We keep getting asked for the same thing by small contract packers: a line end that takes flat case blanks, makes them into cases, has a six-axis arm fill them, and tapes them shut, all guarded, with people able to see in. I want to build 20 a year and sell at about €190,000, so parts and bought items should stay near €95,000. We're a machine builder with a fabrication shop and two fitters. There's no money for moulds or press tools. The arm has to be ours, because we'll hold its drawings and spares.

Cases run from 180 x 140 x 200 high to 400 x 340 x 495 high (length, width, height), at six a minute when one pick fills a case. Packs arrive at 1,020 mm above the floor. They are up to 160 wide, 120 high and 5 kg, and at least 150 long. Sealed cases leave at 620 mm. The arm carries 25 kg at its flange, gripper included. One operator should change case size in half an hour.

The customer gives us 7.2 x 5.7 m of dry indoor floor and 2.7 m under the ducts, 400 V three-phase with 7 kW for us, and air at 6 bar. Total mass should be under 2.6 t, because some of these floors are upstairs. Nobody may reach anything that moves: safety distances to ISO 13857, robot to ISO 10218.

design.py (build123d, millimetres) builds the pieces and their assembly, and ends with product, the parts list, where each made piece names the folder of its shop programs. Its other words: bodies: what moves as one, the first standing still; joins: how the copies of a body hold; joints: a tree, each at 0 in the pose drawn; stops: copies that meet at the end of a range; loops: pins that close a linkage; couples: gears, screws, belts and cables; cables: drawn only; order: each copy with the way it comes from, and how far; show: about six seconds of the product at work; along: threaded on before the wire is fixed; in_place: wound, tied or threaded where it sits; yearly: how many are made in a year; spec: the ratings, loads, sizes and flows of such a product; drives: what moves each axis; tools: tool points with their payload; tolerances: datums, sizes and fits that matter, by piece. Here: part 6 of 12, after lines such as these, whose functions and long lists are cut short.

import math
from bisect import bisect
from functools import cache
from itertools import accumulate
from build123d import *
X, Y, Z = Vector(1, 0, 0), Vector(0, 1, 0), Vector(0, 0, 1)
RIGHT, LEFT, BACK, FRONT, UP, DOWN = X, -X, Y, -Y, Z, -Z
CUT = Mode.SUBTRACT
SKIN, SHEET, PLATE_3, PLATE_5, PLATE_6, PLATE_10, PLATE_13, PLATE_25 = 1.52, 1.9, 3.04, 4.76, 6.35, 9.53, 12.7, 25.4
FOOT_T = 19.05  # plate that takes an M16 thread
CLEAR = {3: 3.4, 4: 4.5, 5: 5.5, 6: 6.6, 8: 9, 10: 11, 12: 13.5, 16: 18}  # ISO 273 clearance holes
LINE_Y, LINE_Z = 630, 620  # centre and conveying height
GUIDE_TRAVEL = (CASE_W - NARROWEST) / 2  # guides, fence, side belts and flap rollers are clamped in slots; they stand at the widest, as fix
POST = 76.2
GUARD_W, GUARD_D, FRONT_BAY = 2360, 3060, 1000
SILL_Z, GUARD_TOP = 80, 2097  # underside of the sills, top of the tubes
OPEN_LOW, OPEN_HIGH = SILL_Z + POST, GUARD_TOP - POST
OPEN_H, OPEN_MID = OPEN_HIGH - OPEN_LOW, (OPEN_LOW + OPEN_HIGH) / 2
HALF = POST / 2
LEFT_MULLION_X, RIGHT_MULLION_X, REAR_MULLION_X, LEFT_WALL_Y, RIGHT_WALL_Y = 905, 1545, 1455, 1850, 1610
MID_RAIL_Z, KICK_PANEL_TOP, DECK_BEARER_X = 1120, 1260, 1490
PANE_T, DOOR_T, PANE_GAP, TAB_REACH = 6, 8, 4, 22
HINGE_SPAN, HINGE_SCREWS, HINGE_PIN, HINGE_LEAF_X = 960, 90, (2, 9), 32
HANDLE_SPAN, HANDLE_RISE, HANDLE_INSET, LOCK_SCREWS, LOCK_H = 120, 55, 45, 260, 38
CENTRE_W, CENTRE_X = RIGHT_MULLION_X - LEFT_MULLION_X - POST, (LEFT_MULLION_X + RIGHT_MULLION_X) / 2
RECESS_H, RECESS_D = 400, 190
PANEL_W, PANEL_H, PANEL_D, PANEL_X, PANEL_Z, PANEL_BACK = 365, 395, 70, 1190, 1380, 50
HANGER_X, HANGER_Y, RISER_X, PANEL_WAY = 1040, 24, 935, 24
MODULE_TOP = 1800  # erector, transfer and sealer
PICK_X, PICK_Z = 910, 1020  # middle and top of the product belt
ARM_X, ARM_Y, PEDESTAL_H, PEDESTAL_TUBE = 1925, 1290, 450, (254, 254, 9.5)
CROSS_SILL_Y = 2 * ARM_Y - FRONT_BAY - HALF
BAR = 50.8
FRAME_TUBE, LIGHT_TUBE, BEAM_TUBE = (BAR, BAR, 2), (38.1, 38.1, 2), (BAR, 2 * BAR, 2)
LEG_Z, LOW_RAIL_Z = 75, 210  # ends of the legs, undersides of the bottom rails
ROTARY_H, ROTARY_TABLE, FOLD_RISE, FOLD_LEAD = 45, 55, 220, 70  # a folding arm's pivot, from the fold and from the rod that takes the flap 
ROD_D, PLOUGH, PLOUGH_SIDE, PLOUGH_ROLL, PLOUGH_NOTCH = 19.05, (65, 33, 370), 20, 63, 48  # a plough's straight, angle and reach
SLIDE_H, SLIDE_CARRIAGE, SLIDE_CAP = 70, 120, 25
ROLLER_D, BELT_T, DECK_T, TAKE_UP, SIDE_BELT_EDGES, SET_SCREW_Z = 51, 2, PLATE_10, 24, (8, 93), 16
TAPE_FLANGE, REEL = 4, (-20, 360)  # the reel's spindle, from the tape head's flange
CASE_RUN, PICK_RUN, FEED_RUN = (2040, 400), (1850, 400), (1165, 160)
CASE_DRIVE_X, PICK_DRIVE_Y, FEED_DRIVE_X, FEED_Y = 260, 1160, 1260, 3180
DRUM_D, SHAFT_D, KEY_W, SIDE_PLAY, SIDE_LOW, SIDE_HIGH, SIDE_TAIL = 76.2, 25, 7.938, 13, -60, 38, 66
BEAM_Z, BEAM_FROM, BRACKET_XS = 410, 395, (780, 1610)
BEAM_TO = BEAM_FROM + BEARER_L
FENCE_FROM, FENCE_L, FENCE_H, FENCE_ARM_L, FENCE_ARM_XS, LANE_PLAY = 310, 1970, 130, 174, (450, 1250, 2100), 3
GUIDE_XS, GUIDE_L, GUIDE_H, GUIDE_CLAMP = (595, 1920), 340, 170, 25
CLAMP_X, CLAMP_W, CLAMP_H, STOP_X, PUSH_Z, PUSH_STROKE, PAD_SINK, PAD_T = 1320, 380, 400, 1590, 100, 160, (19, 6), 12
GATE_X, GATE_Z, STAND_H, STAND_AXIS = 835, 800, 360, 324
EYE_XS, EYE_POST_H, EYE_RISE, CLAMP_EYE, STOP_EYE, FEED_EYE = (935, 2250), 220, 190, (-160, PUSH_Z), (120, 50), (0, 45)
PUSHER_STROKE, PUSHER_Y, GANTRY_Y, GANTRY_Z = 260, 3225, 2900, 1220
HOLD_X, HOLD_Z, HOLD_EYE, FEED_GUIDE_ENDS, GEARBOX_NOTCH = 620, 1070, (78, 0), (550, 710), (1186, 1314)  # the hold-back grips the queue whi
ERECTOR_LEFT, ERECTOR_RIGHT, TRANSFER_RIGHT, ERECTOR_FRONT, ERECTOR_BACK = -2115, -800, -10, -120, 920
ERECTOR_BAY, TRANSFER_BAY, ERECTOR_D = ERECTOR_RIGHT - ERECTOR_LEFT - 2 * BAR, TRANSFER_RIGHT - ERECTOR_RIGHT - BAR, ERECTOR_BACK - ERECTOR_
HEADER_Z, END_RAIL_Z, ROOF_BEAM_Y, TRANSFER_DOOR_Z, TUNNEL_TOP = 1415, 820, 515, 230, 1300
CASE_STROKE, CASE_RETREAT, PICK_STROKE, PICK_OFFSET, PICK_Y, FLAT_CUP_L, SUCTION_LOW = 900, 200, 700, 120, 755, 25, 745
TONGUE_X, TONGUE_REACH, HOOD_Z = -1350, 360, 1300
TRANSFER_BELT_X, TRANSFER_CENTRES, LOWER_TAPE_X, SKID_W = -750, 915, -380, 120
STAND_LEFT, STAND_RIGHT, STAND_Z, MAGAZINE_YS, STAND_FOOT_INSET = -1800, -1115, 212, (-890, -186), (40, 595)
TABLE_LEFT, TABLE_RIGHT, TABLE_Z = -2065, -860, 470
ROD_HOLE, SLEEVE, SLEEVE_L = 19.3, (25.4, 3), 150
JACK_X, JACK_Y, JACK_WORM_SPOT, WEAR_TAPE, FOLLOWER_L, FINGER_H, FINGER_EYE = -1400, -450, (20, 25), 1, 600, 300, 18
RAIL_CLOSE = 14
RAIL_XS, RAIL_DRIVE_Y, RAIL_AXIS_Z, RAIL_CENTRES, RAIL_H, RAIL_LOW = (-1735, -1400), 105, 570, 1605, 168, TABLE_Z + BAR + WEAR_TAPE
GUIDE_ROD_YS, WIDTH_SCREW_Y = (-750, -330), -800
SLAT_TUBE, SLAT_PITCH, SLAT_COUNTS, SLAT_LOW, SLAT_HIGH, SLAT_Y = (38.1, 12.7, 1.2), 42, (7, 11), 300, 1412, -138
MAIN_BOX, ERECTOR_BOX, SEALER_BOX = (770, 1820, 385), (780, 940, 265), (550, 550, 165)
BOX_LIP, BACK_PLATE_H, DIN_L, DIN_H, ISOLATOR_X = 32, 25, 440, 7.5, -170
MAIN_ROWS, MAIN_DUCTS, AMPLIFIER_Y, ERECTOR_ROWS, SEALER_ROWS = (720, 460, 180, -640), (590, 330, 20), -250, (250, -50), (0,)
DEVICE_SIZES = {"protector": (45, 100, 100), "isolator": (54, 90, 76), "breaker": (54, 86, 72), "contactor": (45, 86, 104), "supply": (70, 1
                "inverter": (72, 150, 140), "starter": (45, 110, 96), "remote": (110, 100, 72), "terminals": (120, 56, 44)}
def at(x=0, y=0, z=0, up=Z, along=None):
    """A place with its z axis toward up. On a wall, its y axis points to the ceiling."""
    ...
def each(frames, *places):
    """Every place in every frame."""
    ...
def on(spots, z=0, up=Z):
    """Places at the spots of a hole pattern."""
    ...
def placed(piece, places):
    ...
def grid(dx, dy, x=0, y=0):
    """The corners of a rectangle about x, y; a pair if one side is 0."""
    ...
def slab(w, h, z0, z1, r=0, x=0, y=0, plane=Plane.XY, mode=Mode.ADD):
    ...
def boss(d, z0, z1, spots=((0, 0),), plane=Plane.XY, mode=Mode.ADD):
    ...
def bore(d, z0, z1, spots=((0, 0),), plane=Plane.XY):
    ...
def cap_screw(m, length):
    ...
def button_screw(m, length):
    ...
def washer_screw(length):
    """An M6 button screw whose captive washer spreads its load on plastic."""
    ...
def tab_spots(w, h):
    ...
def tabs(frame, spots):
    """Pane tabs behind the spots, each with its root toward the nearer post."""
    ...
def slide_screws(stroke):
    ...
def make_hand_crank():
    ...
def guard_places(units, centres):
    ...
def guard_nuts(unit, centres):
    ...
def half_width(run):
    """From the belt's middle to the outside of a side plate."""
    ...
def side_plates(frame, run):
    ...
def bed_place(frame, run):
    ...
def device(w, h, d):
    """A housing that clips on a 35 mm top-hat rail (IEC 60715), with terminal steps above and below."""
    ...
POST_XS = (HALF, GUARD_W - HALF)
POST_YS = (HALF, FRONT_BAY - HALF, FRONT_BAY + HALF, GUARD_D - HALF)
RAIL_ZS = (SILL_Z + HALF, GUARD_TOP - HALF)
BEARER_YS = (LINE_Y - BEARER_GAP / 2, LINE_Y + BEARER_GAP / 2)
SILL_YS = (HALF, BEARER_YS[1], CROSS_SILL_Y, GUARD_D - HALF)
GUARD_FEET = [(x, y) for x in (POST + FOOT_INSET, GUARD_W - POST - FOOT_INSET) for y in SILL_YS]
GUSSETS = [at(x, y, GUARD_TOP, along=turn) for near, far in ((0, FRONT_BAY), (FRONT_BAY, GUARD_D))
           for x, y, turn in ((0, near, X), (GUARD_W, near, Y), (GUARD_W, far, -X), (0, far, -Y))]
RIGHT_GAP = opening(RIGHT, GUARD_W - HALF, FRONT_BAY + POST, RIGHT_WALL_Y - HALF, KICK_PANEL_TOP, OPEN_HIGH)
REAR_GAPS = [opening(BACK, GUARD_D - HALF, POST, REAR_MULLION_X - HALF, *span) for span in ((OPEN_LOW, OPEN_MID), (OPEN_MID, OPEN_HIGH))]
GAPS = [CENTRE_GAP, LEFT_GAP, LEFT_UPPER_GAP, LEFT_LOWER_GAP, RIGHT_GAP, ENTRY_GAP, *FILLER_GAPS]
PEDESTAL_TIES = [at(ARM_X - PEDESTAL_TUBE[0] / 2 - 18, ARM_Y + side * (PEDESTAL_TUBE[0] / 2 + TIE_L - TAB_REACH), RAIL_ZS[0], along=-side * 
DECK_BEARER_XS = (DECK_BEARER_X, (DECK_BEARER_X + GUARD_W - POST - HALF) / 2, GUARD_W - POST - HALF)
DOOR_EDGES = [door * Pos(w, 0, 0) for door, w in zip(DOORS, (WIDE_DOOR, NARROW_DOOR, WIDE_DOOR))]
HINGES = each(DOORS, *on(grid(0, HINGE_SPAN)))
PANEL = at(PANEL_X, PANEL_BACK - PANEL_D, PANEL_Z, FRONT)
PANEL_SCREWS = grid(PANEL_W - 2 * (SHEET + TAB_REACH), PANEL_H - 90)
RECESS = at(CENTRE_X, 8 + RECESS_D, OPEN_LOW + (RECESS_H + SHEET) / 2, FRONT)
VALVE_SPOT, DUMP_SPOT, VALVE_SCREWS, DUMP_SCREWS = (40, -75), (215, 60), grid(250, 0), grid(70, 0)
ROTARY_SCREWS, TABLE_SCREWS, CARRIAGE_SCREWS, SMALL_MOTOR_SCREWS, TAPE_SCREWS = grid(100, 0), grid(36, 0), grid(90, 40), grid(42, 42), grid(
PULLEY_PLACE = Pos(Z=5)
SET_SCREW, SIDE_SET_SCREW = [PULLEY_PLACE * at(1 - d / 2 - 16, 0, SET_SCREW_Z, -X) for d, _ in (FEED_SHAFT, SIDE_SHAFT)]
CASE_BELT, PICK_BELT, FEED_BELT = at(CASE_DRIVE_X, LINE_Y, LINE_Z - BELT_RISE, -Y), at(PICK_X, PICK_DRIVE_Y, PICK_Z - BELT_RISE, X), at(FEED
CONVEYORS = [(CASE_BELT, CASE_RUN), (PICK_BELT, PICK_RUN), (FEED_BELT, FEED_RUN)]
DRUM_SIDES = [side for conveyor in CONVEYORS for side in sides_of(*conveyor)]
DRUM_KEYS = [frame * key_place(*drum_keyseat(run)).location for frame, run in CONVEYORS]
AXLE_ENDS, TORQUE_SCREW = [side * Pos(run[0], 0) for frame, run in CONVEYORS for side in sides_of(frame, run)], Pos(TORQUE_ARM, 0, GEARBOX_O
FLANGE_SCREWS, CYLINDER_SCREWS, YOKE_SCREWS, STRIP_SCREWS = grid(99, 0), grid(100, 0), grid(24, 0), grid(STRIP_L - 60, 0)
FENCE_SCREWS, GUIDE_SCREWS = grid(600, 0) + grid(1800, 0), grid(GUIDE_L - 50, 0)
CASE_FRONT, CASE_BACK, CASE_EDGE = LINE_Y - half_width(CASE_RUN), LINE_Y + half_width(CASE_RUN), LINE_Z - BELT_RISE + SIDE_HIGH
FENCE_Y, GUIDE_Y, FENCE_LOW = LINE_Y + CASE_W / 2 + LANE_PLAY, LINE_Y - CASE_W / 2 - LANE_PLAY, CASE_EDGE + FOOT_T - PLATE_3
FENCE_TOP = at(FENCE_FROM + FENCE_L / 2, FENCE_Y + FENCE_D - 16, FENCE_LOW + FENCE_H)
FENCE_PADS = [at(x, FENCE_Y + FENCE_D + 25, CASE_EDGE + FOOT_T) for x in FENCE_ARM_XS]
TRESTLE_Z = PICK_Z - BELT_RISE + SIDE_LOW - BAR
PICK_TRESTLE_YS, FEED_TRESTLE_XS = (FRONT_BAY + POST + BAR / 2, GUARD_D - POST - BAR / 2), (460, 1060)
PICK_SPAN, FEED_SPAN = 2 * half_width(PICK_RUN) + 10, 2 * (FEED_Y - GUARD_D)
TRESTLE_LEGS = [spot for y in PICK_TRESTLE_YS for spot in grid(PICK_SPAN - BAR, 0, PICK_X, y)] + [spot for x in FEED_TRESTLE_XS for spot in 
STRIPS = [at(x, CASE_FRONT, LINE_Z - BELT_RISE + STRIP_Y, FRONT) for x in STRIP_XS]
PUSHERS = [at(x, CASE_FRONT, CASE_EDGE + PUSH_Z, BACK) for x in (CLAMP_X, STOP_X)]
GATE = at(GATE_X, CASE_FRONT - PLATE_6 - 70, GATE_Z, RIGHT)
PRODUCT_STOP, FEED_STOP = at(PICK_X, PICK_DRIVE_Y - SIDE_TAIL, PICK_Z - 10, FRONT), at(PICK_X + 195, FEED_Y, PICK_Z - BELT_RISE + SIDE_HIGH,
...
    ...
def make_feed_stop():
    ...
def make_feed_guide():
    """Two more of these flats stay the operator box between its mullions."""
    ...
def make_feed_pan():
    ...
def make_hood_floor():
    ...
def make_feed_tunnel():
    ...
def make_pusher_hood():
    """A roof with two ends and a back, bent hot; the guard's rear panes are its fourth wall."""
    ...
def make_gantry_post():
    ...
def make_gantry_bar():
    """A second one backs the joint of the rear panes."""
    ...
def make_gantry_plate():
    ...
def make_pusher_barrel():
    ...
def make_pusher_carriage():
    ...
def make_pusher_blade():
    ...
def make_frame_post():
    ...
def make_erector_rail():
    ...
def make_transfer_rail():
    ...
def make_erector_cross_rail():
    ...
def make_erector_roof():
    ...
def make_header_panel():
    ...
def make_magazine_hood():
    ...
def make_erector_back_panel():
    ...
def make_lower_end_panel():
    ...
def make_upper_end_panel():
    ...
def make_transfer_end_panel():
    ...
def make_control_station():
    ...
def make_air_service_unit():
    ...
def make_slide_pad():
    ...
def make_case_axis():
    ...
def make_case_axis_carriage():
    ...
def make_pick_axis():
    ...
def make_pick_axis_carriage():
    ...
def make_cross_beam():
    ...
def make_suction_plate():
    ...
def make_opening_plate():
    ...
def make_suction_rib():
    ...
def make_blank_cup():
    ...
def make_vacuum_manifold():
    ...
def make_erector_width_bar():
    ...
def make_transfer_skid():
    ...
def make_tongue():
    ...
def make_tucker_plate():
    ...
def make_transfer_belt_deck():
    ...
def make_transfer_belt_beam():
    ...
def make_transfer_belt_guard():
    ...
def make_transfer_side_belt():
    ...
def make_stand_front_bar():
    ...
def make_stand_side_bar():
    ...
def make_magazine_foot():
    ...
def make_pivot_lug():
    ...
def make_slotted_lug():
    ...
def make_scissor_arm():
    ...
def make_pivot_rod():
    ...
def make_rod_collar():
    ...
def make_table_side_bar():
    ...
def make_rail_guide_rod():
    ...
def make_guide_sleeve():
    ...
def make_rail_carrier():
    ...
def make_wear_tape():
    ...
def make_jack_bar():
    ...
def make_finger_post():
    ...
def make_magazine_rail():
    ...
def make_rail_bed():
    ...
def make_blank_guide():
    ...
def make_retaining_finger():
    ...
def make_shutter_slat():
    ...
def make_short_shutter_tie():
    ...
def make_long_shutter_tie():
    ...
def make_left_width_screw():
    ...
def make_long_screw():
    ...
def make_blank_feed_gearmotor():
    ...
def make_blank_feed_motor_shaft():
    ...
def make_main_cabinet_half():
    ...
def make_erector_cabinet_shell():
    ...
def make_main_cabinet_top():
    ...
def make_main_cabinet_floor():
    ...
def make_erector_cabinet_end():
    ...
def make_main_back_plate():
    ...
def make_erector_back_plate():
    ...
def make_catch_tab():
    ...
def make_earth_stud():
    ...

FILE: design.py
def make_din_rail():
    with BuildPart() as part:
        slab(DIN_L, 27, 0, DIN_H)
        slab(DIN_L, 35, DIN_H - 1, DIN_H)
        slab(DIN_L, 25, 1, DIN_H, mode=CUT)
        bore(CLEAR[6], 0, 1, DIN_SCREWS)
    return part.part


def make_wire_duct():
    with BuildPart() as part:
        slab(DIN_L, 40, 0, 60)
        slab(DIN_L, 36, 2, 60, mode=CUT)
        bore(CLEAR[6], 0, 2, DIN_SCREWS)
    return part.part


def make_main_isolator():
    with BuildPart() as part:
        add(device(*DEVICE_SIZES["isolator"]))
        boss(6, 0, MAIN_BOX[2] - SHEET - BACK_PLATE_H - DIN_H - 9)
    return part.part


def make_circuit_protector():
    return device(*DEVICE_SIZES["protector"])


def make_circuit_breaker():
    return device(*DEVICE_SIZES["breaker"])


def make_safety_contactor():
    return device(*DEVICE_SIZES["contactor"])


def make_power_supply():
    return device(*DEVICE_SIZES["supply"])


def make_logic_controller():
    return device(*DEVICE_SIZES["logic"])

def make_safety_controller():
    return device(*DEVICE_SIZES["safety"])


def make_inverter():
    return device(*DEVICE_SIZES["inverter"])


def make_motor_starter():
    return device(*DEVICE_SIZES["starter"])


def make_remote_io():
    return device(*DEVICE_SIZES["remote"])


def make_terminal_row():
    return device(*DEVICE_SIZES["terminals"])


def make_servo_amplifier():
    with BuildPart() as part:
        slab(430, 360, 0, 3, 6, y=AMPLIFIER_Y)
        for k in range(6):
            slab(64, 290, 3, 220, x=68 * k - 170, y=AMPLIFIER_Y)
        bore(7, 0, 3, AMPLIFIER_SCREWS)
    return part.part


def make_button_screw_m6x12():
    return button_screw(6, 12)


def make_cap_screw_m10x70():
    return cap_screw(10, 70)


def make_cap_screw_m10x20():
    return cap_screw(10, 20)


def make_washer_screw_m6x16():
    return washer_screw(16)


def make_button_screw_m6x16():
    return button_screw(6, 16)


def make_cap_screw_m6x20():
    return cap_screw(6, 20)


def make_cap_screw_m6x25():
    return cap_screw(6, 25)


def make_button_screw_m5x16():
    return button_screw(5, 16)


def make_cap_screw_m6x35():
    return cap_screw(6, 35)


def make_cap_screw_m10x35():
    return cap_screw(10, 35)


def make_cap_screw_m12x40():
    return cap_screw(12, 40)


def make_cap_screw_m10x55():
    return cap_screw(10, 55)


def make_cap_screw_m8x25():
    return cap_screw(8, 25)


def make_cap_screw_m8x40():
    return cap_screw(8, 40)


def make_button_screw_m4x8():
    return button_screw(4, 8)


def make_cap_screw_m5x20():
    return cap_screw(5, 20)


def make_cap_screw_m10x40():
    return cap_screw(10, 40)


def make_cap_screw_m4x12():
    return cap_screw(4, 12)


def make_cap_screw_m5x45():
    return cap_screw(5, 45)


def make_cap_screw_m3x6():
    return cap_screw(3, 6)


def make_cap_screw_m16x45():
    return cap_screw(16, 45)


def make_washer_screw_m6x20():
    return washer_screw(20)


if __name__ == "__main__":
    assembly = Compound(children=[
        *placed(make_hinge_post(), [at(x, HALF, SILL_Z) for x in POST_XS] + [at(POST_XS[1], POST_YS[3], SILL_Z, along=-X)]),  # Hinge post
        *placed(make_guard_post(), [at(x, y, SILL_Z) for x in POST_XS for y in POST_YS[1:3]] + [at(HALF, POST_YS[3], SILL_Z)]),  # Guard post
        *placed(make_front_bay_rail(), [at(x, POST, z, Y) for z in RAIL_ZS for x in POST_XS]),  # Front bay rail
        *placed(make_rear_bay_rail(), [at(x, FRONT_BAY + POST, z, Y) for z in RAIL_ZS for x in POST_XS]),  # Rear bay rail
        *placed(make_guard_sill(), [at(POST, y, RAIL_ZS[0], X) for y in SILL_YS]),  # Guard sill
        *placed(make_guard_rail(), [at(POST, y, RAIL_ZS[0], X) for y in (BEARER_YS[0], POST_YS[2])] + [at(POST, y, RAIL_ZS[1], X) for y in POST_YS[1:]]),  # Guard rail
        at(POST, HALF, RAIL_ZS[1], X) * make_front_top_rail(),  # Front top rail-1
        *placed(make_lock_mullion(), [at(x, HALF, OPEN_LOW) for x in (LEFT_MULLION_X, RIGHT_MULLION_X)] + [at(REAR_MULLION_X, POST_YS[3], OPEN_LOW, along=-X)]),  # Lock mullion
        *placed(make_mullion(), [at(HALF, LEFT_WALL_Y, OPEN_LOW), at(POST_XS[1], RIGHT_WALL_Y, OPEN_LOW)]),  # Mullion
        at(HALF, LEFT_WALL_Y + HALF, MID_RAIL_Z, Y) * make_mid_rail(),  # Mid rail-1
        *placed(make_deck_bearer(), [at(x, CROSS_SILL_Y + HALF, RAIL_ZS[0], Y) for x in DECK_BEARER_XS]),  # Deck bearer
        at(DECK_BEARER_X + 400, CROSS_SILL_Y + 730, OPEN_LOW) * make_deck_plate(),  # Deck plate-1
        GUSSETS[0] * make_beacon_gusset(),  # Beacon gusset-1
        *placed(make_gusset(), GUSSETS[1:]),  # Gusset
        *placed(make_foot_plate(), on(GUARD_FEET, SILL_Z - FOOT_T)),  # Foot plate
        *placed(make_link_plate(), each(PEDESTAL_TIES, Pos(42, 0))),  # Link plate
        at(ARM_X, ARM_Y, FOOT_T) * make_pedestal_column(),  # Pedestal column-1
        at(ARM_X, ARM_Y, 0) * make_pedestal_foot(),  # Pedestal foot-1
        at(ARM_X, ARM_Y, PEDESTAL_H - PLATE_25) * make_pedestal_top(),  # Pedestal top-1
        *placed(make_pane_tab(), [tab for w, h, middle in GAPS + REAR_GAPS for tab in tabs(middle, tab_spots(w, h))]),  # Pane tab
        *placed(make_pane_tab(), each(DOOR_EDGES, *[at(-TAB_REACH, y, -DOOR_T - PLATE_6, along=-X) for _, y in grid(0, OPEN_H - 100)])),  # Pane tab
        at(GUARD_W - 20, RIGHT_GAP[2].position.Y, (OPEN_LOW + KICK_PANEL_TOP) / 2, LEFT) * make_kick_panel(),  # Kick panel-1
        RECESS * make_valve_recess(),  # Valve recess-1
        at(CENTRE_X, 8 + RECESS_D / 2, OPEN_LOW) * make_recess_lid(),  # Recess lid-1
        at(CENTRE_X, 8 + RECESS_D / 2, OPEN_LOW + RECESS_H) * make_recess_lid(),  # Recess lid-2
        at(HANGER_X, HANGER_Y, PANEL_Z + PANEL_H / 2) * make_panel_hanger(),  # Panel hanger-1
        PANEL * Pos(0, 0, -PANEL_D) * make_operator_box(),  # Operator box-1
        *placed(make_pane_tab(), tabs(PANEL, PANEL_SCREWS)),  # Pane tab
        *placed(make_pane_tab(), [link * at(z=-PLATE_6, along=toward) for link, toward in zip(LINKS, (Y, -Y, Y, -Y))]),  # Pane tab
        *placed(make_pane_tab(), [at(*(link.position - Z * PLATE_6), along=Y) for link in FEED_LINKS]),  # Pane tab
        *placed(make_conveyor_stub(), [at(x, y, OPEN_LOW) for y in BEARER_YS for x in (BEAM_FROM + HALF, BEAM_TO - HALF)]),  # Conveyor stub
        *placed(make_deck_bearer(), [at(BEAM_FROM, y, BEAM_Z - HALF, X) for y in BEARER_YS]),  # Deck bearer
        *placed(make_conveyor_bracket(), [at(x, y, (BEAM_Z + CASE_EDGE - 10) / 2, up) for y, up in ((CASE_FRONT, FRONT), (CASE_BACK, BACK)) for x in BRACKET_XS]),  # Conveyor bracket
        *placed(make_case_conveyor_side(), side_plates(CASE_BELT, CASE_RUN)),  # Case conveyor side
        *placed(make_weld_nut_m10(), each(DRUM_SIDES[:2], *BEARING_NUTS)),  # Weld nut M10
        DRUM_SIDES[0] * TORQUE_NUT * make_weld_nut_m10(),  # Weld nut M10-5
        bed_place(CASE_BELT, CASE_RUN) * make_case_conveyor_bed(),  # Case conveyor bed-1
        *placed(make_fence_pad(), each(FENCE_PADS, Pos(Z=-FOOT_T))),  # Fence pad
        GATE * at(0, STAND_H / 2 - STAND_AXIS, 0, -Z, -X) * make_gate_stand(),  # Gate stand-1
        *placed(make_sensor_post(), [at(x, CASE_FRONT, CASE_EDGE + EYE_POST_H / 2, BACK) for x in EYE_XS]),  # Sensor post
        *placed(make_guide_pad(), each(GUIDE_PADS, Pos(Z=-PLATE_10))),  # Guide pad
        PUSHERS[0] * Pos(0, -PUSH_Z) * make_clamp_plate(),  # Clamp plate-1
        PUSHERS[1] * Pos(0, -PUSH_Z) * make_stop_plate(),  # Stop plate-1
        *placed(make_trestle_leg(), on(TRESTLE_LEGS[:4], LEG_Z)),  # Trestle leg
        *placed(make_foot_plate(), on(TRESTLE_LEGS[:4], LEG_Z - FOOT_T)),  # Foot plate
        *placed(make_pick_trestle_bar(), [at(PICK_X - PICK_SPAN / 2, y, TRESTLE_Z + BAR / 2, X) for y in PICK_TRESTLE_YS]),  # Pick trestle bar
        *placed(make_pick_conveyor_side(), side_plates(PICK_BELT, PICK_RUN)),  # Pick conveyor side
        *placed(make_weld_nut_m10(), each(DRUM_SIDES[2:4], *BEARING_NUTS)),  # Weld nut M10
        DRUM_SIDES[2] * TORQUE_NUT * make_weld_nut_m10(),  # Weld nut M10-10
        bed_place(PICK_BELT, PICK_RUN) * make_pick_conveyor_bed(),  # Pick conveyor bed-1
        PRODUCT_STOP * make_product_stop(),  # Product stop-1
        *placed(make_gantry_post(), on(grid(2 * half_width(PICK_RUN) + LIGHT_TUBE[0], 0, PICK_X, GANTRY_Y), TRESTLE_Z + BAR)),  # Gantry post
        at(PICK_X - half_width(PICK_RUN) - LIGHT_TUBE[0], GANTRY_Y, GANTRY_Z + PLATE_13 + LIGHT_TUBE[0] / 2, X) * make_gantry_bar(),  # Gantry bar-1
        PUSHER * Pos(PUSHER_STROKE / 2, 0, -PLATE_13) * make_gantry_plate(),  # Gantry plate-1
        *placed(make_levelling_foot(), on(TRESTLE_LEGS[:4])),  # Levelling foot
        *placed(make_main_cabinet_half(), [CABINETS[0], CABINETS[0] * Rot(Z=180)]),  # Main cabinet half
        MAIN_FACE * at(up=-Z, along=-X) * make_main_back_plate(),  # Main back plate-1
        PLATE_EARTHS[0] * make_earth_stud(),  # Earth stud-1
        CATCHES[0] * at(-CATCH_REACH, up=-Z) * make_catch_tab(),  # Catch tab-1
        CABINET_TOPS[0] * make_main_cabinet_top(),  # Main cabinet top-1
        CABINET_FLOORS[0] * make_main_cabinet_floor(),  # Main cabinet floor-1
        *placed(make_guard_foot(), on(GUARD_FEET)),  # Guard foot
        *placed(make_rivet_nut(), each(HINGES, *on(grid(0, HINGE_SCREWS, -HALF))) + each(DOOR_EDGES, *on(grid(0, LOCK_SCREWS, HALF)))),  # Rivet nut
        *placed(make_rear_pane(), [REAR_GAPS[0][2], REAR_GAPS[1][2] * at(0, 0, PANE_T, -Z)]),  # Rear pane
        *placed(make_washer_screw_m6x16(), [middle * spot for w, h, middle in REAR_GAPS for spot in on(tab_spots(w, h), PANE_T)]),  # Washer screw M6x16
        RECESS * Pos(*VALVE_SPOT, SHEET) * make_valve_terminal(),  # Valve terminal-1
        RECESS * Pos(*DUMP_SPOT, SHEET) * make_dump_valve(),  # Dump valve-1
        *placed(make_button_screw_m6x12(), each([RECESS * Pos(*VALVE_SPOT)], *on(VALVE_SCREWS, 0, -Z)) + each([RECESS * Pos(*DUMP_SPOT)], *on(DUMP_SCREWS, 0, -Z))),  # Button screw M6x12, lock patch
        CASE_BELT * make_wide_drum_shaft(),  # Wide drum shaft-1
        *placed(make_drum_disc(), each(DRUM_SIDES[0:2], Pos(Z=-SIDE_PLAY - 2 * PLATE_6))),  # Drum disc
        CASE_BELT * make_wide_drum(),  # Wide drum-1
        PICK_BELT * make_wide_drum_shaft(),  # Wide drum shaft-2
        *placed(make_drum_disc(), each(DRUM_SIDES[2:4], Pos(Z=-SIDE_PLAY - 2 * PLATE_6))),  # Drum disc
        PICK_BELT * make_wide_drum(),  # Wide drum-2
        *placed(make_flange_bearing_housing(), DRUM_SIDES[:4]),  # Flange bearing housing
        *placed(make_flange_bearing_insert(), DRUM_SIDES[:4]),  # Flange bearing insert
        *placed(make_cap_screw_m10x35(), each(DRUM_SIDES[:4], *on(FLANGE_SCREWS, 13))),  # Cap screw M10x35, thread lock
        *placed(make_drum_key(), DRUM_KEYS[:2]),  # Drum key
        *placed(make_conveyor_gearmotor(), DRUM_SIDES[:4:2]),  # Conveyor gearmotor
        *placed(make_gearmotor_hollow_shaft(), DRUM_SIDES[:4:2]),  # Gearmotor hollow shaft
        *placed(make_cap_screw_m10x70(), each(DRUM_SIDES[:4:2], TORQUE_SCREW)),  # Cap screw M10x70, thread lock
        *placed(make_wide_roller_axle(), [frame * Pos(run[0], 0) for frame, run in CONVEYORS[:2]]),  # Wide roller axle
        *placed(make_wide_roller(), [frame * Pos(run[0], 0) for frame, run in CONVEYORS[:2]]),  # Wide roller
        *placed(make_cap_screw_m10x20(), AXLE_ENDS[:4]),  # Cap screw M10x20, thread lock
        CASE_BELT * make_case_belt(),  # Case belt-1
        PICK_BELT * make_pick_belt(),  # Pick belt-1
        PRODUCT_STOP * at(0, 9, 0, -Y, -Z) * make_dead_plate(),  # Dead plate-1
        *placed(make_button_screw_m6x12(), each([PRODUCT_STOP], *on(DEAD_PLATE_SCREWS, PLATE_6))),  # Button screw M6x12, lock patch
        *placed(make_trestle_leg(), on(TRESTLE_LEGS[4:], LEG_Z)),  # Trestle leg
        *placed(make_foot_plate(), on(TRESTLE_LEGS[4:], LEG_Z - FOOT_T)),  # Foot plate
        *placed(make_feed_trestle_bar(), [at(x, GUARD_D, TRESTLE_Z + BAR / 2, Y) for x in FEED_TRESTLE_XS]),  # Feed trestle bar
        *placed(make_feed_conveyor_side(), side_plates(FEED_BELT, FEED_RUN)),  # Feed conveyor side
        *placed(make_weld_nut_m10(), each(DRUM_SIDES[4:], *BEARING_NUTS)),  # Weld nut M10
        DRUM_SIDES[4] * TORQUE_NUT * make_weld_nut_m10(),  # Weld nut M10-15
        bed_place(FEED_BELT, FEED_RUN) * make_feed_conveyor_bed(),  # Feed conveyor bed-1
        FEED_STOP * make_feed_stop(),  # Feed stop-1
        *placed(make_feed_guide(), [side * Pos(FEED_DRIVE_X - end + CENTRE_W / 2, SIDE_HIGH + 20) for side, end in zip(side_plates(FEED_BELT, FEED_RUN), FEED_GUIDE_ENDS)]),  # Feed guide
        at(0, FEED_Y, FEED_LOW) * make_feed_pan(),  # Feed pan-1
        at(z=FEED_LOW - PLATE_3) * make_hood_floor(),  # Hood floor-1
        *placed(make_link_plate(), each(FEED_LINKS, Pos(42, 0))),  # Link plate
        *placed(make_levelling_foot(), on(TRESTLE_LEGS[4:])),  # Levelling foot
        FEED_BELT * make_narrow_drum_shaft(),  # Narrow drum shaft-1
        *placed(make_drum_disc(), each(DRUM_SIDES[4:6], Pos(Z=-SIDE_PLAY - 2 * PLATE_6))),  # Drum disc
        FEED_BELT * make_narrow_drum(),  # Narrow drum-1
        *placed(make_flange_bearing_housing(), DRUM_SIDES[4:]),  # Flange bearing housing
        *placed(make_flange_bearing_insert(), DRUM_SIDES[4:]),  # Flange bearing insert
        *placed(make_cap_screw_m10x35(), each(DRUM_SIDES[4:], *on(FLANGE_SCREWS, 13))),  # Cap screw M10x35, thread lock
        DRUM_KEYS[2] * make_drum_key(),  # Drum key-3
        DRUM_SIDES[4] * make_conveyor_gearmotor(),  # Conveyor gearmotor-3
        DRUM_SIDES[4] * make_gearmotor_hollow_shaft(),  # Gearmotor hollow shaft-3
        DRUM_SIDES[4] * TORQUE_SCREW * make_cap_screw_m10x70(),  # Cap screw M10x70, thread lock-3
        FEED_BELT * Pos(FEED_RUN[0], 0) * make_narrow_roller_axle(),  # Narrow roller axle-1
        FEED_BELT * Pos(FEED_RUN[0], 0) * make_narrow_roller(),  # Narrow roller-1
        *placed(make_cap_screw_m10x20(), AXLE_ENDS[4:]),  # Cap screw M10x20, thread lock
        FEED_BELT * make_feed_belt(),  # Feed belt-1
        FEED_TUNNEL * make_feed_tunnel(),  # Feed tunnel-1
        *placed(make_button_screw_m6x12(), each(FEED_LINKS, Pos(Z=PLATE_3))),  # Button screw M6x12, lock patch
        *placed(make_front_guide(), [at(x, GUIDE_Y, CASE_EDGE + PLATE_10, along=-Y) for x in GUIDE_XS]),  # Front guide
        *placed(make_clamp_lever(), each(GUIDE_PADS, *[at(x, 0, PLATE_3, along=-Y) for x, _ in GUIDE_SCREWS])),  # Clamp lever
        *placed(make_edge_strip(), STRIPS),  # Edge strip
        *placed(make_washer_screw_m6x16(), each(STRIPS, *on(STRIP_SCREWS, 8))),  # Washer screw M6x16
        at(FENCE_TOP.position.X, FENCE_Y, FENCE_LOW + FENCE_H / 2, BACK, Z) * make_rear_fence(),  # Rear fence-1
        *placed(make_fence_arm(), each(FENCE_PADS, Pos(0, GUIDE_TRAVEL / 2 - 20))),  # Fence arm
        *placed(make_rivet_nut(), each([FENCE_TOP], *on(FENCE_SCREWS))),  # Rivet nut
        FENCE_TOP * make_fence_strip(),  # Fence strip-1
        *placed(make_washer_screw_m6x20(), each([FENCE_TOP], *on(FENCE_SCREWS, 8))),  # Washer screw M6x20
        *placed(make_clamp_lever(), each(FENCE_PADS, at(z=PLATE_3, along=Y))),  # Clamp lever
        *placed(make_guided_cylinder(), PUSHERS),  # Guided cylinder
        *placed(make_cylinder_yoke(), PUSHERS),  # Cylinder yoke
        *placed(make_button_screw_m6x16(), each(PUSHERS, *on(CYLINDER_SCREWS, PLATE_6))),  # Button screw M6x16, lock patch
        *placed(make_push_pad(), each(PUSHERS, Pos(Z=20))),  # Push pad
        *placed(make_washer_screw_m6x16(), each(PUSHERS, *on(YOKE_SCREWS, 20 + PAD_T - PAD_SINK[1]))),  # Washer screw M6x16
        GATE * make_rotary_actuator(),  # Rotary actuator-1
        GATE * make_rotary_table(),  # Rotary table-1
        *placed(make_button_screw_m6x12(), each([GATE], *on(ROTARY_SCREWS, -PLATE_3, -Z))),  # Button screw M6x12, lock patch
        GATE * Pos(Z=ROTARY_TABLE) * make_gate_boom(),  # Gate boom-1
        *placed(make_button_screw_m6x12(), each([GATE], *on(TABLE_SCREWS, ROTARY_TABLE + PLATE_6))),  # Button screw M6x12, lock patch
        *placed(make_photocell(), PHOTOCELLS),  # Photocell
        PUSHER * make_pusher_barrel(),  # Pusher barrel-1
        PUSHER * make_pusher_carriage(),  # Pusher carriage-1
        *placed(make_cap_screw_m6x20(), each([PUSHER], *on(slide_screws(PUSHER_STROKE), 10))),  # Cap screw M6x20, thread lock
        PUSHER * Pos(-65, 0, SLIDE_H) * make_pusher_blade(),  # Pusher blade-1
        PUSHER_HOOD * make_pusher_hood(),  # Pusher hood-1
        *placed(make_button_screw_m6x12(), each([PUSHER], *on(CARRIAGE_SCREWS, SLIDE_H + PLATE_3))),  # Button screw M6x12, lock patch
        *placed(make_frame_post(), on(ERECTOR_LEGS, LEG_Z)),  # Frame post
        *placed(make_erector_rail(), [at(ERECTOR_SPAN[0], y, z, X) for z in FRAME_ZS for y in ERECTOR_YS]),  # Erector rail
        *placed(make_erector_cross_rail(), [at(x, END_SPAN[0], z, Y) for z in FRAME_ZS for x in ERECTOR_XS] + [at(ERECTOR_XS[0], END_SPAN[0], END_RAIL_Z + BAR / 2, Y)]),  # Erector cross rail
        *placed(make_erector_rail(), [at(ERECTOR_SPAN[0], y, z, X) for y, z in zip((LINE_Y, ROOF_BEAM_Y), FRAME_ZS)]),  # Erector rail
        *placed(make_transfer_rail(), [at(ERECTOR_RIGHT, y, FRAME_ZS[1], X) for y in (*ERECTOR_YS, ROOF_BEAM_Y)] + [at(ERECTOR_RIGHT, ERECTOR_YS[1], TRANSFER_DOOR_Z - BAR / 2, X)]),  # Transfer rail
        *placed(make_foot_plate(), on(ERECTOR_LEGS, LEG_Z - FOOT_T)),  # Foot plate
        *placed(make_post_cap(), on(ERECTOR_LEGS, MODULE_TOP - PLATE_3)),  # Post cap
        *placed(make_link_plate(), each(LINKS[:2], at(-42, along=-X))),  # Link plate
        *placed(make_slide_pad(), each([CASE_AXIS], *on(grid(CASE_STROKE + SLIDE_CARRIAGE + SLIDE_CAP, 0, CASE_STROKE / 2), -PLATE_10))),  # Slide pad
        TUCKER * Pos(Z=-PLATE_6) * make_tucker_plate(),  # Tucker plate-1
        at(TONGUE_X + ROD_D / 2, LINE_Y, WALL[0]) * make_rod_foot(),  # Rod foot-1
        at(TONGUE_X + ROD_D / 2, LINE_Y, WALL[0] + PLATE_6, Y, Z) * make_tongue(),  # Tongue-1
        *placed(make_erector_width_bar(), [at(x, ERECTOR_MID_Y, LINE_Z - DECK_T, DOWN) for x in ERECTOR_XS[1:]]),  # Erector width bar
        LOWER_TAPE * make_transfer_skid(),  # Transfer skid-1
        *placed(make_plough(), [at(SKID_FROM, LINE_Y + side * PLOUGH_SIDE, LINE_Z - ROD_D / 2, along=-X) * Rot(X=-90 - side * PLOUGH_ROLL) for side in (1, -1)]),  # Plough
        *placed(make_rod_foot(), [at(x, (MAGAZINE_YS[1] + LIGHT / 2 + ERECTOR_FRONT) / 2, STAND_MID_Z) for x in (RAIL_XS[0] + 20, RAIL_XS[1] - 20)]),  # Rod foot
        at(STAND_LEFT, MAGAZINE_YS[1], STAND_MID_Z, X) * make_stand_front_bar(),  # Stand front bar-1
        *placed(make_stand_side_bar(), [at(x, MAGAZINE_YS[0] + LIGHT / 2, STAND_MID_Z, Y) for x in (STAND_LEFT + LIGHT / 2, STAND_RIGHT - LIGHT / 2)]),  # Stand side bar
        at(STAND_LEFT, MAGAZINE_YS[0], STAND_MID_Z, X) * make_stand_front_bar(),  # Stand front bar-2
        *placed(make_foot_plate(), [at(STAND_LEFT + x, MAGAZINE_YS[0], STAND_Z - FOOT_T) for x in STAND_FOOT_INSET]),  # Foot plate
        *placed(make_pivot_lug(), each([LOW_FIXED], *LUG_SIDES)),  # Pivot lug
        *placed(make_slotted_lug(), each([LOW_SLIDING], *LUG_SIDES)),  # Slotted lug
        HEADER_GAP[2] * make_header_panel(),  # Header panel-1
        HOOD_GAP[2] * make_magazine_hood(),  # Magazine hood-1
        LOWER_END_GAP[2] * make_lower_end_panel(),  # Lower end panel-1
        UPPER_END_GAP[2] * make_upper_end_panel(),  # Upper end panel-1
        DOOR_LEAVES[6] * make_erector_back_panel(),  # Erector back panel-1
        TRANSFER_END_GAP[2] * make_transfer_end_panel(),  # Transfer end panel-1
        at(sum(ERECTOR_SPAN) / 2, ERECTOR_MID_Y, MODULE_TOP) * make_erector_roof(),  # Erector roof-1

        at(TABLE_LEFT + BAR / 2, MAGAZINE_YS[0] + BAR / 2, TABLE_MID_Z, Y) * make_table_side_bar(),  # Table side bar-1
        *placed(make_erector_rail(), [at((TABLE_LEFT + TABLE_RIGHT - ERECTOR_BAY) / 2, y, TABLE_MID_Z, X) for y in MAGAZINE_YS]),  # Erector rail
        *placed(make_pivot_lug(), each([HIGH_FIXED], *LUG_SIDES)),  # Pivot lug
        *placed(make_slotted_lug(), each([HIGH_SLIDING], *LUG_SIDES)),  # Slotted lug
        at(TABLE_LEFT + BAR, JACK_Y, TABLE_MID_Z, X) * make_jack_bar(),  # Jack bar-1
        *placed(make_rail_guide_rod(), [at(TABLE_LEFT + BAR, y, TABLE_MID_Z, X) for y in GUIDE_ROD_YS]),  # Rail guide rod
        *placed(make_guide_sleeve(), [at(RAIL_XS[0] - 25, y, TABLE_MID_Z, X) for y in GUIDE_ROD_YS]),  # Guide sleeve
        at(RAIL_XS[0] - 16, WIDTH_SCREW_Y, TABLE_MID_Z, X) * make_rail_carrier(),  # Rail carrier-1
        at(RAIL_XS[0] - 16, WIDTH_SCREW_Y + GUIDE_ROD_YS[1] - GUIDE_ROD_YS[0], TABLE_MID_Z, X) * make_rail_carrier(),  # Rail carrier-2
        *placed(make_rod_collar(), [at(x + side * (25 - SLEEVE_L) + RAIL_CLOSE * (side < 0), GUIDE_ROD_YS[1], TABLE_MID_Z, -side * X) for x, side in RAIL_SIDES]),  # Rod collar
        *placed(make_guide_sleeve(), [at(RAIL_XS[1] + 25, y, TABLE_MID_Z, -X) for y in GUIDE_ROD_YS]),  # Guide sleeve
        at(RAIL_XS[1] + 16, WIDTH_SCREW_Y, TABLE_MID_Z, X) * make_rail_carrier(),  # Rail carrier-3
        at(RAIL_XS[1] + 16, WIDTH_SCREW_Y + GUIDE_ROD_YS[1] - GUIDE_ROD_YS[0], TABLE_MID_Z, X) * make_rail_carrier(),  # Rail carrier-4
        at(TABLE_RIGHT - BAR / 2, MAGAZINE_YS[0] + BAR / 2, TABLE_MID_Z, Y) * make_table_side_bar(),  # Table side bar-2
        *placed(make_magazine_rail(), [at(x, RAIL_DRIVE_Y - RAIL_CENTRES / 2, RAIL_LOW + RAIL_H / 2, side * X, Z) for x, side in RAIL_SIDES]),  # Magazine rail
        *placed(make_rail_bed(), each(RAILS, at(40, 0, BAR / 2, X))),  # Rail bed
        *placed(make_blank_guide(), [at(x, SLAT_Y - 40, RAIL_LOW + RAIL_H, along=-side * Y) * Pos(0, 8) for x, side in RAIL_SIDES]),  # Blank guide
        *placed(make_finger_post(), FINGER_POSTS),  # Finger post
        *placed(make_retaining_finger(), each(FINGER_POSTS, at(30, 0, -5, X, Z))),  # Retaining finger
        SHUTTER_TIES[0][0] * make_short_shutter_tie(),  # Short shutter tie-1
        SHUTTER_TIES[1][0] * make_long_shutter_tie(),  # Long shutter tie-1
        *placed(make_shutter_slat(), SLATS[0]),  # Shutter slat
        *placed(make_shutter_slat(), SLATS[1]),  # Shutter slat
        SHUTTER_TIES[0][1] * make_short_shutter_tie(),  # Short shutter tie-2
        SHUTTER_TIES[1][1] * make_long_shutter_tie(),  # Long shutter tie-2
        *placed(make_scissor_arm(), both_ends(CROSSING * Rot(Z=-SCISSOR_ANGLE), LUG_REACH - 40)),  # Scissor arm
        *placed(make_scissor_arm(), both_ends(CROSSING * Rot(Z=SCISSOR_ANGLE), LUG_REACH - 40.2 - PLATE_10)),  # Scissor arm
        HIGH_FIXED * make_pivot_rod(),  # Pivot rod-1
        HIGH_SLIDING * make_pivot_rod(),  # Pivot rod-2
        CROSSING * make_pivot_rod(),  # Pivot rod-3
        LOW_FIXED * make_pivot_rod(),  # Pivot rod-4
        LOW_SLIDING * make_pivot_rod(),  # Pivot rod-5
        CABINETS[1] * make_erector_cabinet_shell(),  # Erector cabinet shell-1
        ERECTOR_FACE * at(up=-Z, along=-X) * make_erector_back_plate(),  # Erector back plate-1
        PLATE_EARTHS[1] * make_earth_stud(),  # Earth stud-2
        CATCHES[1] * at(-CATCH_REACH, up=-Z) * make_catch_tab(),  # Catch tab-2
        *placed(make_erector_cabinet_end(), [CABINET_TOPS[1], CABINET_FLOORS[1]]),  # Erector cabinet end
        *placed(make_pane_tab(), each(CATCHES[3::2], Pos(Z=-PLATE_6))),  # Pane tab
        *placed(make_levelling_foot(), on(ERECTOR_LEGS)),  # Levelling foot
        *placed(make_magazine_foot(), [at(STAND_LEFT + x, MAGAZINE_YS[0]) for x in STAND_FOOT_INSET]),  # Magazine foot
        LOWER_END_GAP[2] * at(*AIR_HOLE, 0, -Z) * make_lead_grommet(),  # Lead grommet-1
        STATION * make_control_station(),  # Control station-1
        AIR_UNIT * make_air_service_unit(),  # Air service unit-1
        ERECTOR_VALVES * make_valve_terminal(),  # Valve terminal-2
        ERECTOR_DUMP * make_dump_valve(),  # Dump valve-2
        *placed(make_button_screw_m6x12(), each([ERECTOR_DUMP], *on(DUMP_SCREWS, -SKIN, -Z))),  # Button screw M6x12, lock patch
        *placed(make_button_screw_m6x12(), each([STATION], *on(STATION_SCREWS, -SKIN, -Z)) + each([AIR_UNIT], *on(AIR_SCREWS, -SKIN, -Z)) + each([ERECTOR_VALVES], *on(VALVE_SCREWS, -SKIN, -Z))),  # Button screw M6x12, lock patch
        CASE_AXIS * make_case_axis(),  # Case axis-1
        CARRIAGE * make_case_axis_carriage(),  # Case axis carriage-1
        *placed(make_cap_screw_m6x20(), each([CASE_AXIS], *on(slide_screws(CASE_STROKE), 10))),  # Cap screw M6x20, thread lock
        PICKER * make_cross_beam(),  # Cross beam-1
        *placed(make_cap_screw_m6x25(), each([CARRIAGE], *on(CARRIAGE_SCREWS, SLIDE_H + PLATE_13))),  # Cap screw M6x25, thread lock
        PICKER * make_pick_axis(),  # Pick axis-1
        PICKER * make_pick_axis_carriage(),  # Pick axis carriage-1
        *placed(make_cap_screw_m6x20(), each([PICKER], *on(slide_screws(PICK_STROKE), 10))),  # Cap screw M6x20, thread lock
        HANGER * make_suction_plate(),  # Suction plate-1
        HANGER * at(PLATE_6, PLATE_6 / 2 - PICK_OFFSET, PLATE_6, -Y) * make_suction_rib(),  # Suction rib-1
        MANIFOLD * make_vacuum_manifold(),  # Vacuum manifold-1
        *placed(make_blank_cup(), [HANGER * at(PLATE_6, y, z, X) for y, z in HANGER_CUPS]),  # Blank cup
        OPENER * make_rotary_actuator(),  # Rotary actuator-2
        OPENER * make_rotary_table(),  # Rotary table-2
        *placed(make_button_screw_m6x16(), each([OPENER], *on(ROTARY_SCREWS, -PLATE_6, -Z))),  # Button screw M6x16, lock patch
        WING * make_opening_plate(),  # Opening plate-1
        WING * at(PLATE_6, PLATE_6 / 2 + 86, PLATE_6, -Y) * make_suction_rib(),  # Suction rib-2
        *placed(make_button_screw_m6x12(), each([OPENER], *on(TABLE_SCREWS, ROTARY_TABLE + PLATE_6))),  # Button screw M6x12, lock patch
        *placed(make_blank_cup(), [WING * at(PLATE_6, y, z, X) for y, z in WING_CUPS]),  # Blank cup
        *placed(make_cap_screw_m6x20(), each([PICKER], *on(CARRIAGE_SCREWS, SLIDE_H + PLATE_6))),  # Cap screw M6x20, thread lock
        TUCKER * make_rotary_actuator(),  # Rotary actuator-3
        TUCKER * make_rotary_table(),  # Rotary table-3
        *placed(make_button_screw_m6x16(), each([TUCKER], *on(ROTARY_SCREWS, -PLATE_6, -Z))),  # Button screw M6x16, lock patch
        TUCKER * Pos(Z=ROTARY_TABLE) * make_folding_arm(),  # Folding arm-1
        *placed(make_button_screw_m6x12(), each([TUCKER], *on(TABLE_SCREWS, ROTARY_TABLE + PLATE_6))),  # Button screw M6x12, lock patch
        LOWER_TAPE * make_tape_head(),  # Tape head-1
        LOWER_TAPE * REEL_PLACE * make_reel_hub(),  # Reel hub-1
        *placed(make_button_screw_m6x12(), each([LOWER_TAPE], *on(TAPE_SCREWS, TAPE_FLANGE))),  # Button screw M6x12, lock patch
        LOWER_TAPE * REEL_PLACE * make_tape_roll(),  # Tape roll-1
        TRANSFER_BELTS[0] * make_transfer_belt_deck(),  # Transfer belt deck-1
        TRANSFER_BELTS[0] * at(40, 0, BAR, X, -Y) * make_transfer_belt_beam(),  # Transfer belt beam-1
        *placed(make_rivet_nut(), guard_nuts(TRANSFER_BELTS[0], TRANSFER_CENTRES)),  # Rivet nut
        TRANSFER_BELTS[0] * at(z=-DECK_T, up=-Z) * make_side_belt_gearmotor(),  # Side belt gearmotor-1
        TRANSFER_BELTS[0] * at(z=-DECK_T, up=-Z) * make_side_belt_motor_shaft(),  # Side belt motor shaft-1
        *placed(make_button_screw_m5x16(), each([TRANSFER_BELTS[0]], *on(SMALL_MOTOR_SCREWS))),  # Button screw M5x16, lock patch
        TRANSFER_BELTS[0] * PULLEY_PLACE * make_side_belt_pulley(),  # Side belt pulley-1
        TRANSFER_BELTS[0] * SIDE_SET_SCREW * make_set_screw_m6x16(),  # Set screw M6x16, thread lock-1
        TRANSFER_BELTS[0] * Pos(TRANSFER_CENTRES, 0) * make_side_idler_pin(),  # Side idler pin-1
        TRANSFER_BELTS[0] * Pos(TRANSFER_CENTRES, 0) * make_side_idler(),  # Side idler-1
        TRANSFER_BELTS[0] * make_transfer_side_belt(),  # Transfer side belt-1
        TRANSFER_BELTS[0] * at(TRANSFER_CENTRES, 0, -DECK_T, -Z) * make_lock_nut_m12(),  # Lock nut M12-1
        guard_places(TRANSFER_BELTS, TRANSFER_CENTRES)[0] * make_transfer_belt_guard(),  # Transfer belt guard-1
        *placed(make_button_screw_m6x16(), each(guard_nuts(TRANSFER_BELTS[0], TRANSFER_CENTRES), Pos(Z=SKIN))),  # Button screw M6x16, lock patch
        TRANSFER_BELTS[1] * make_transfer_belt_deck(),  # Transfer belt deck-2
        TRANSFER_BELTS[1] * at(40, 0, BAR, X, -Y) * make_transfer_belt_beam(),  # Transfer belt beam-2
        *placed(make_rivet_nut(), guard_nuts(TRANSFER_BELTS[1], TRANSFER_CENTRES)),  # Rivet nut
        TRANSFER_BELTS[1] * at(z=-DECK_T, up=-Z) * make_side_belt_gearmotor(),  # Side belt gearmotor-2
        TRANSFER_BELTS[1] * at(z=-DECK_T, up=-Z) * make_side_belt_motor_shaft(),  # Side belt motor shaft-2
        *placed(make_button_screw_m5x16(), each([TRANSFER_BELTS[1]], *on(SMALL_MOTOR_SCREWS))),  # Button screw M5x16, lock patch
        TRANSFER_BELTS[1] * PULLEY_PLACE * make_side_belt_pulley(),  # Side belt pulley-2
        TRANSFER_BELTS[1] * SIDE_SET_SCREW * make_set_screw_m6x16(),  # Set screw M6x16, thread lock-2
        TRANSFER_BELTS[1] * Pos(TRANSFER_CENTRES, 0) * make_side_idler_pin(),  # Side idler pin-2
        TRANSFER_BELTS[1] * Pos(TRANSFER_CENTRES, 0) * make_side_idler(),  # Side idler-2
        TRANSFER_BELTS[1] * make_transfer_side_belt(),  # Transfer side belt-2
        TRANSFER_BELTS[1] * at(TRANSFER_CENTRES, 0, -DECK_T, -Z) * make_lock_nut_m12(),  # Lock nut M12-2
        guard_places(TRANSFER_BELTS, TRANSFER_CENTRES)[1] * make_transfer_belt_guard(),  # Transfer belt guard-2
        *placed(make_button_screw_m6x16(), each(guard_nuts(TRANSFER_BELTS[1], TRANSFER_CENTRES), Pos(Z=SKIN))),  # Button screw M6x16, lock patch
        *placed(make_clamp_lever(), [at(x, unit.position.Y, LINE_Z - DECK_T - PLATE_3, DOWN, -X) for x in ERECTOR_XS[1:] for unit in TRANSFER_BELTS]),  # Clamp lever
        *placed(make_wear_tape(), [at((TABLE_LEFT + TABLE_RIGHT) / 2, y, TABLE_Z + BAR) for y in (*MAGAZINE_YS, JACK_Y)]),  # Wear tape
        *placed(make_photocell(), BLANK_EYES),  # Photocell
        *placed(make_lead_nut(), [at(x + side * (16 - PLATE_13 / 2), WIDTH_SCREW_Y, TABLE_MID_Z, side * X) for x, side in RAIL_SIDES]),  # Lead nut
        *placed(make_screw_collar(), each(WIDTH_SCREWS, at(z=-BAR - 0.1, up=-Z))),  # Screw collar
        WIDTH_SCREWS[0] * Pos(Z=35) * make_left_width_screw(),  # Left width screw-1
        WIDTH_SCREWS[1] * Pos(Z=35) * make_long_screw(),  # Long screw-1
        *placed(make_screw_collar(), each(WIDTH_SCREWS, Pos(Z=0.1))),  # Screw collar
        *placed(make_hand_crank(), [screw * at(z=17) * Rot(Z=turn) for screw, turn in zip(WIDTH_SCREWS, (-90, -140))]),  # Hand crank
        *placed(make_blank_feed_gearmotor(), each(RAILS, at(z=-PLATE_3, up=-Z))),  # Blank feed gearmotor
        *placed(make_blank_feed_motor_shaft(), each(RAILS, at(z=-PLATE_3, up=-Z))),  # Blank feed motor shaft
        *placed(make_button_screw_m5x16(), each(RAILS, *on(SMALL_MOTOR_SCREWS))),  # Button screw M5x16, lock patch
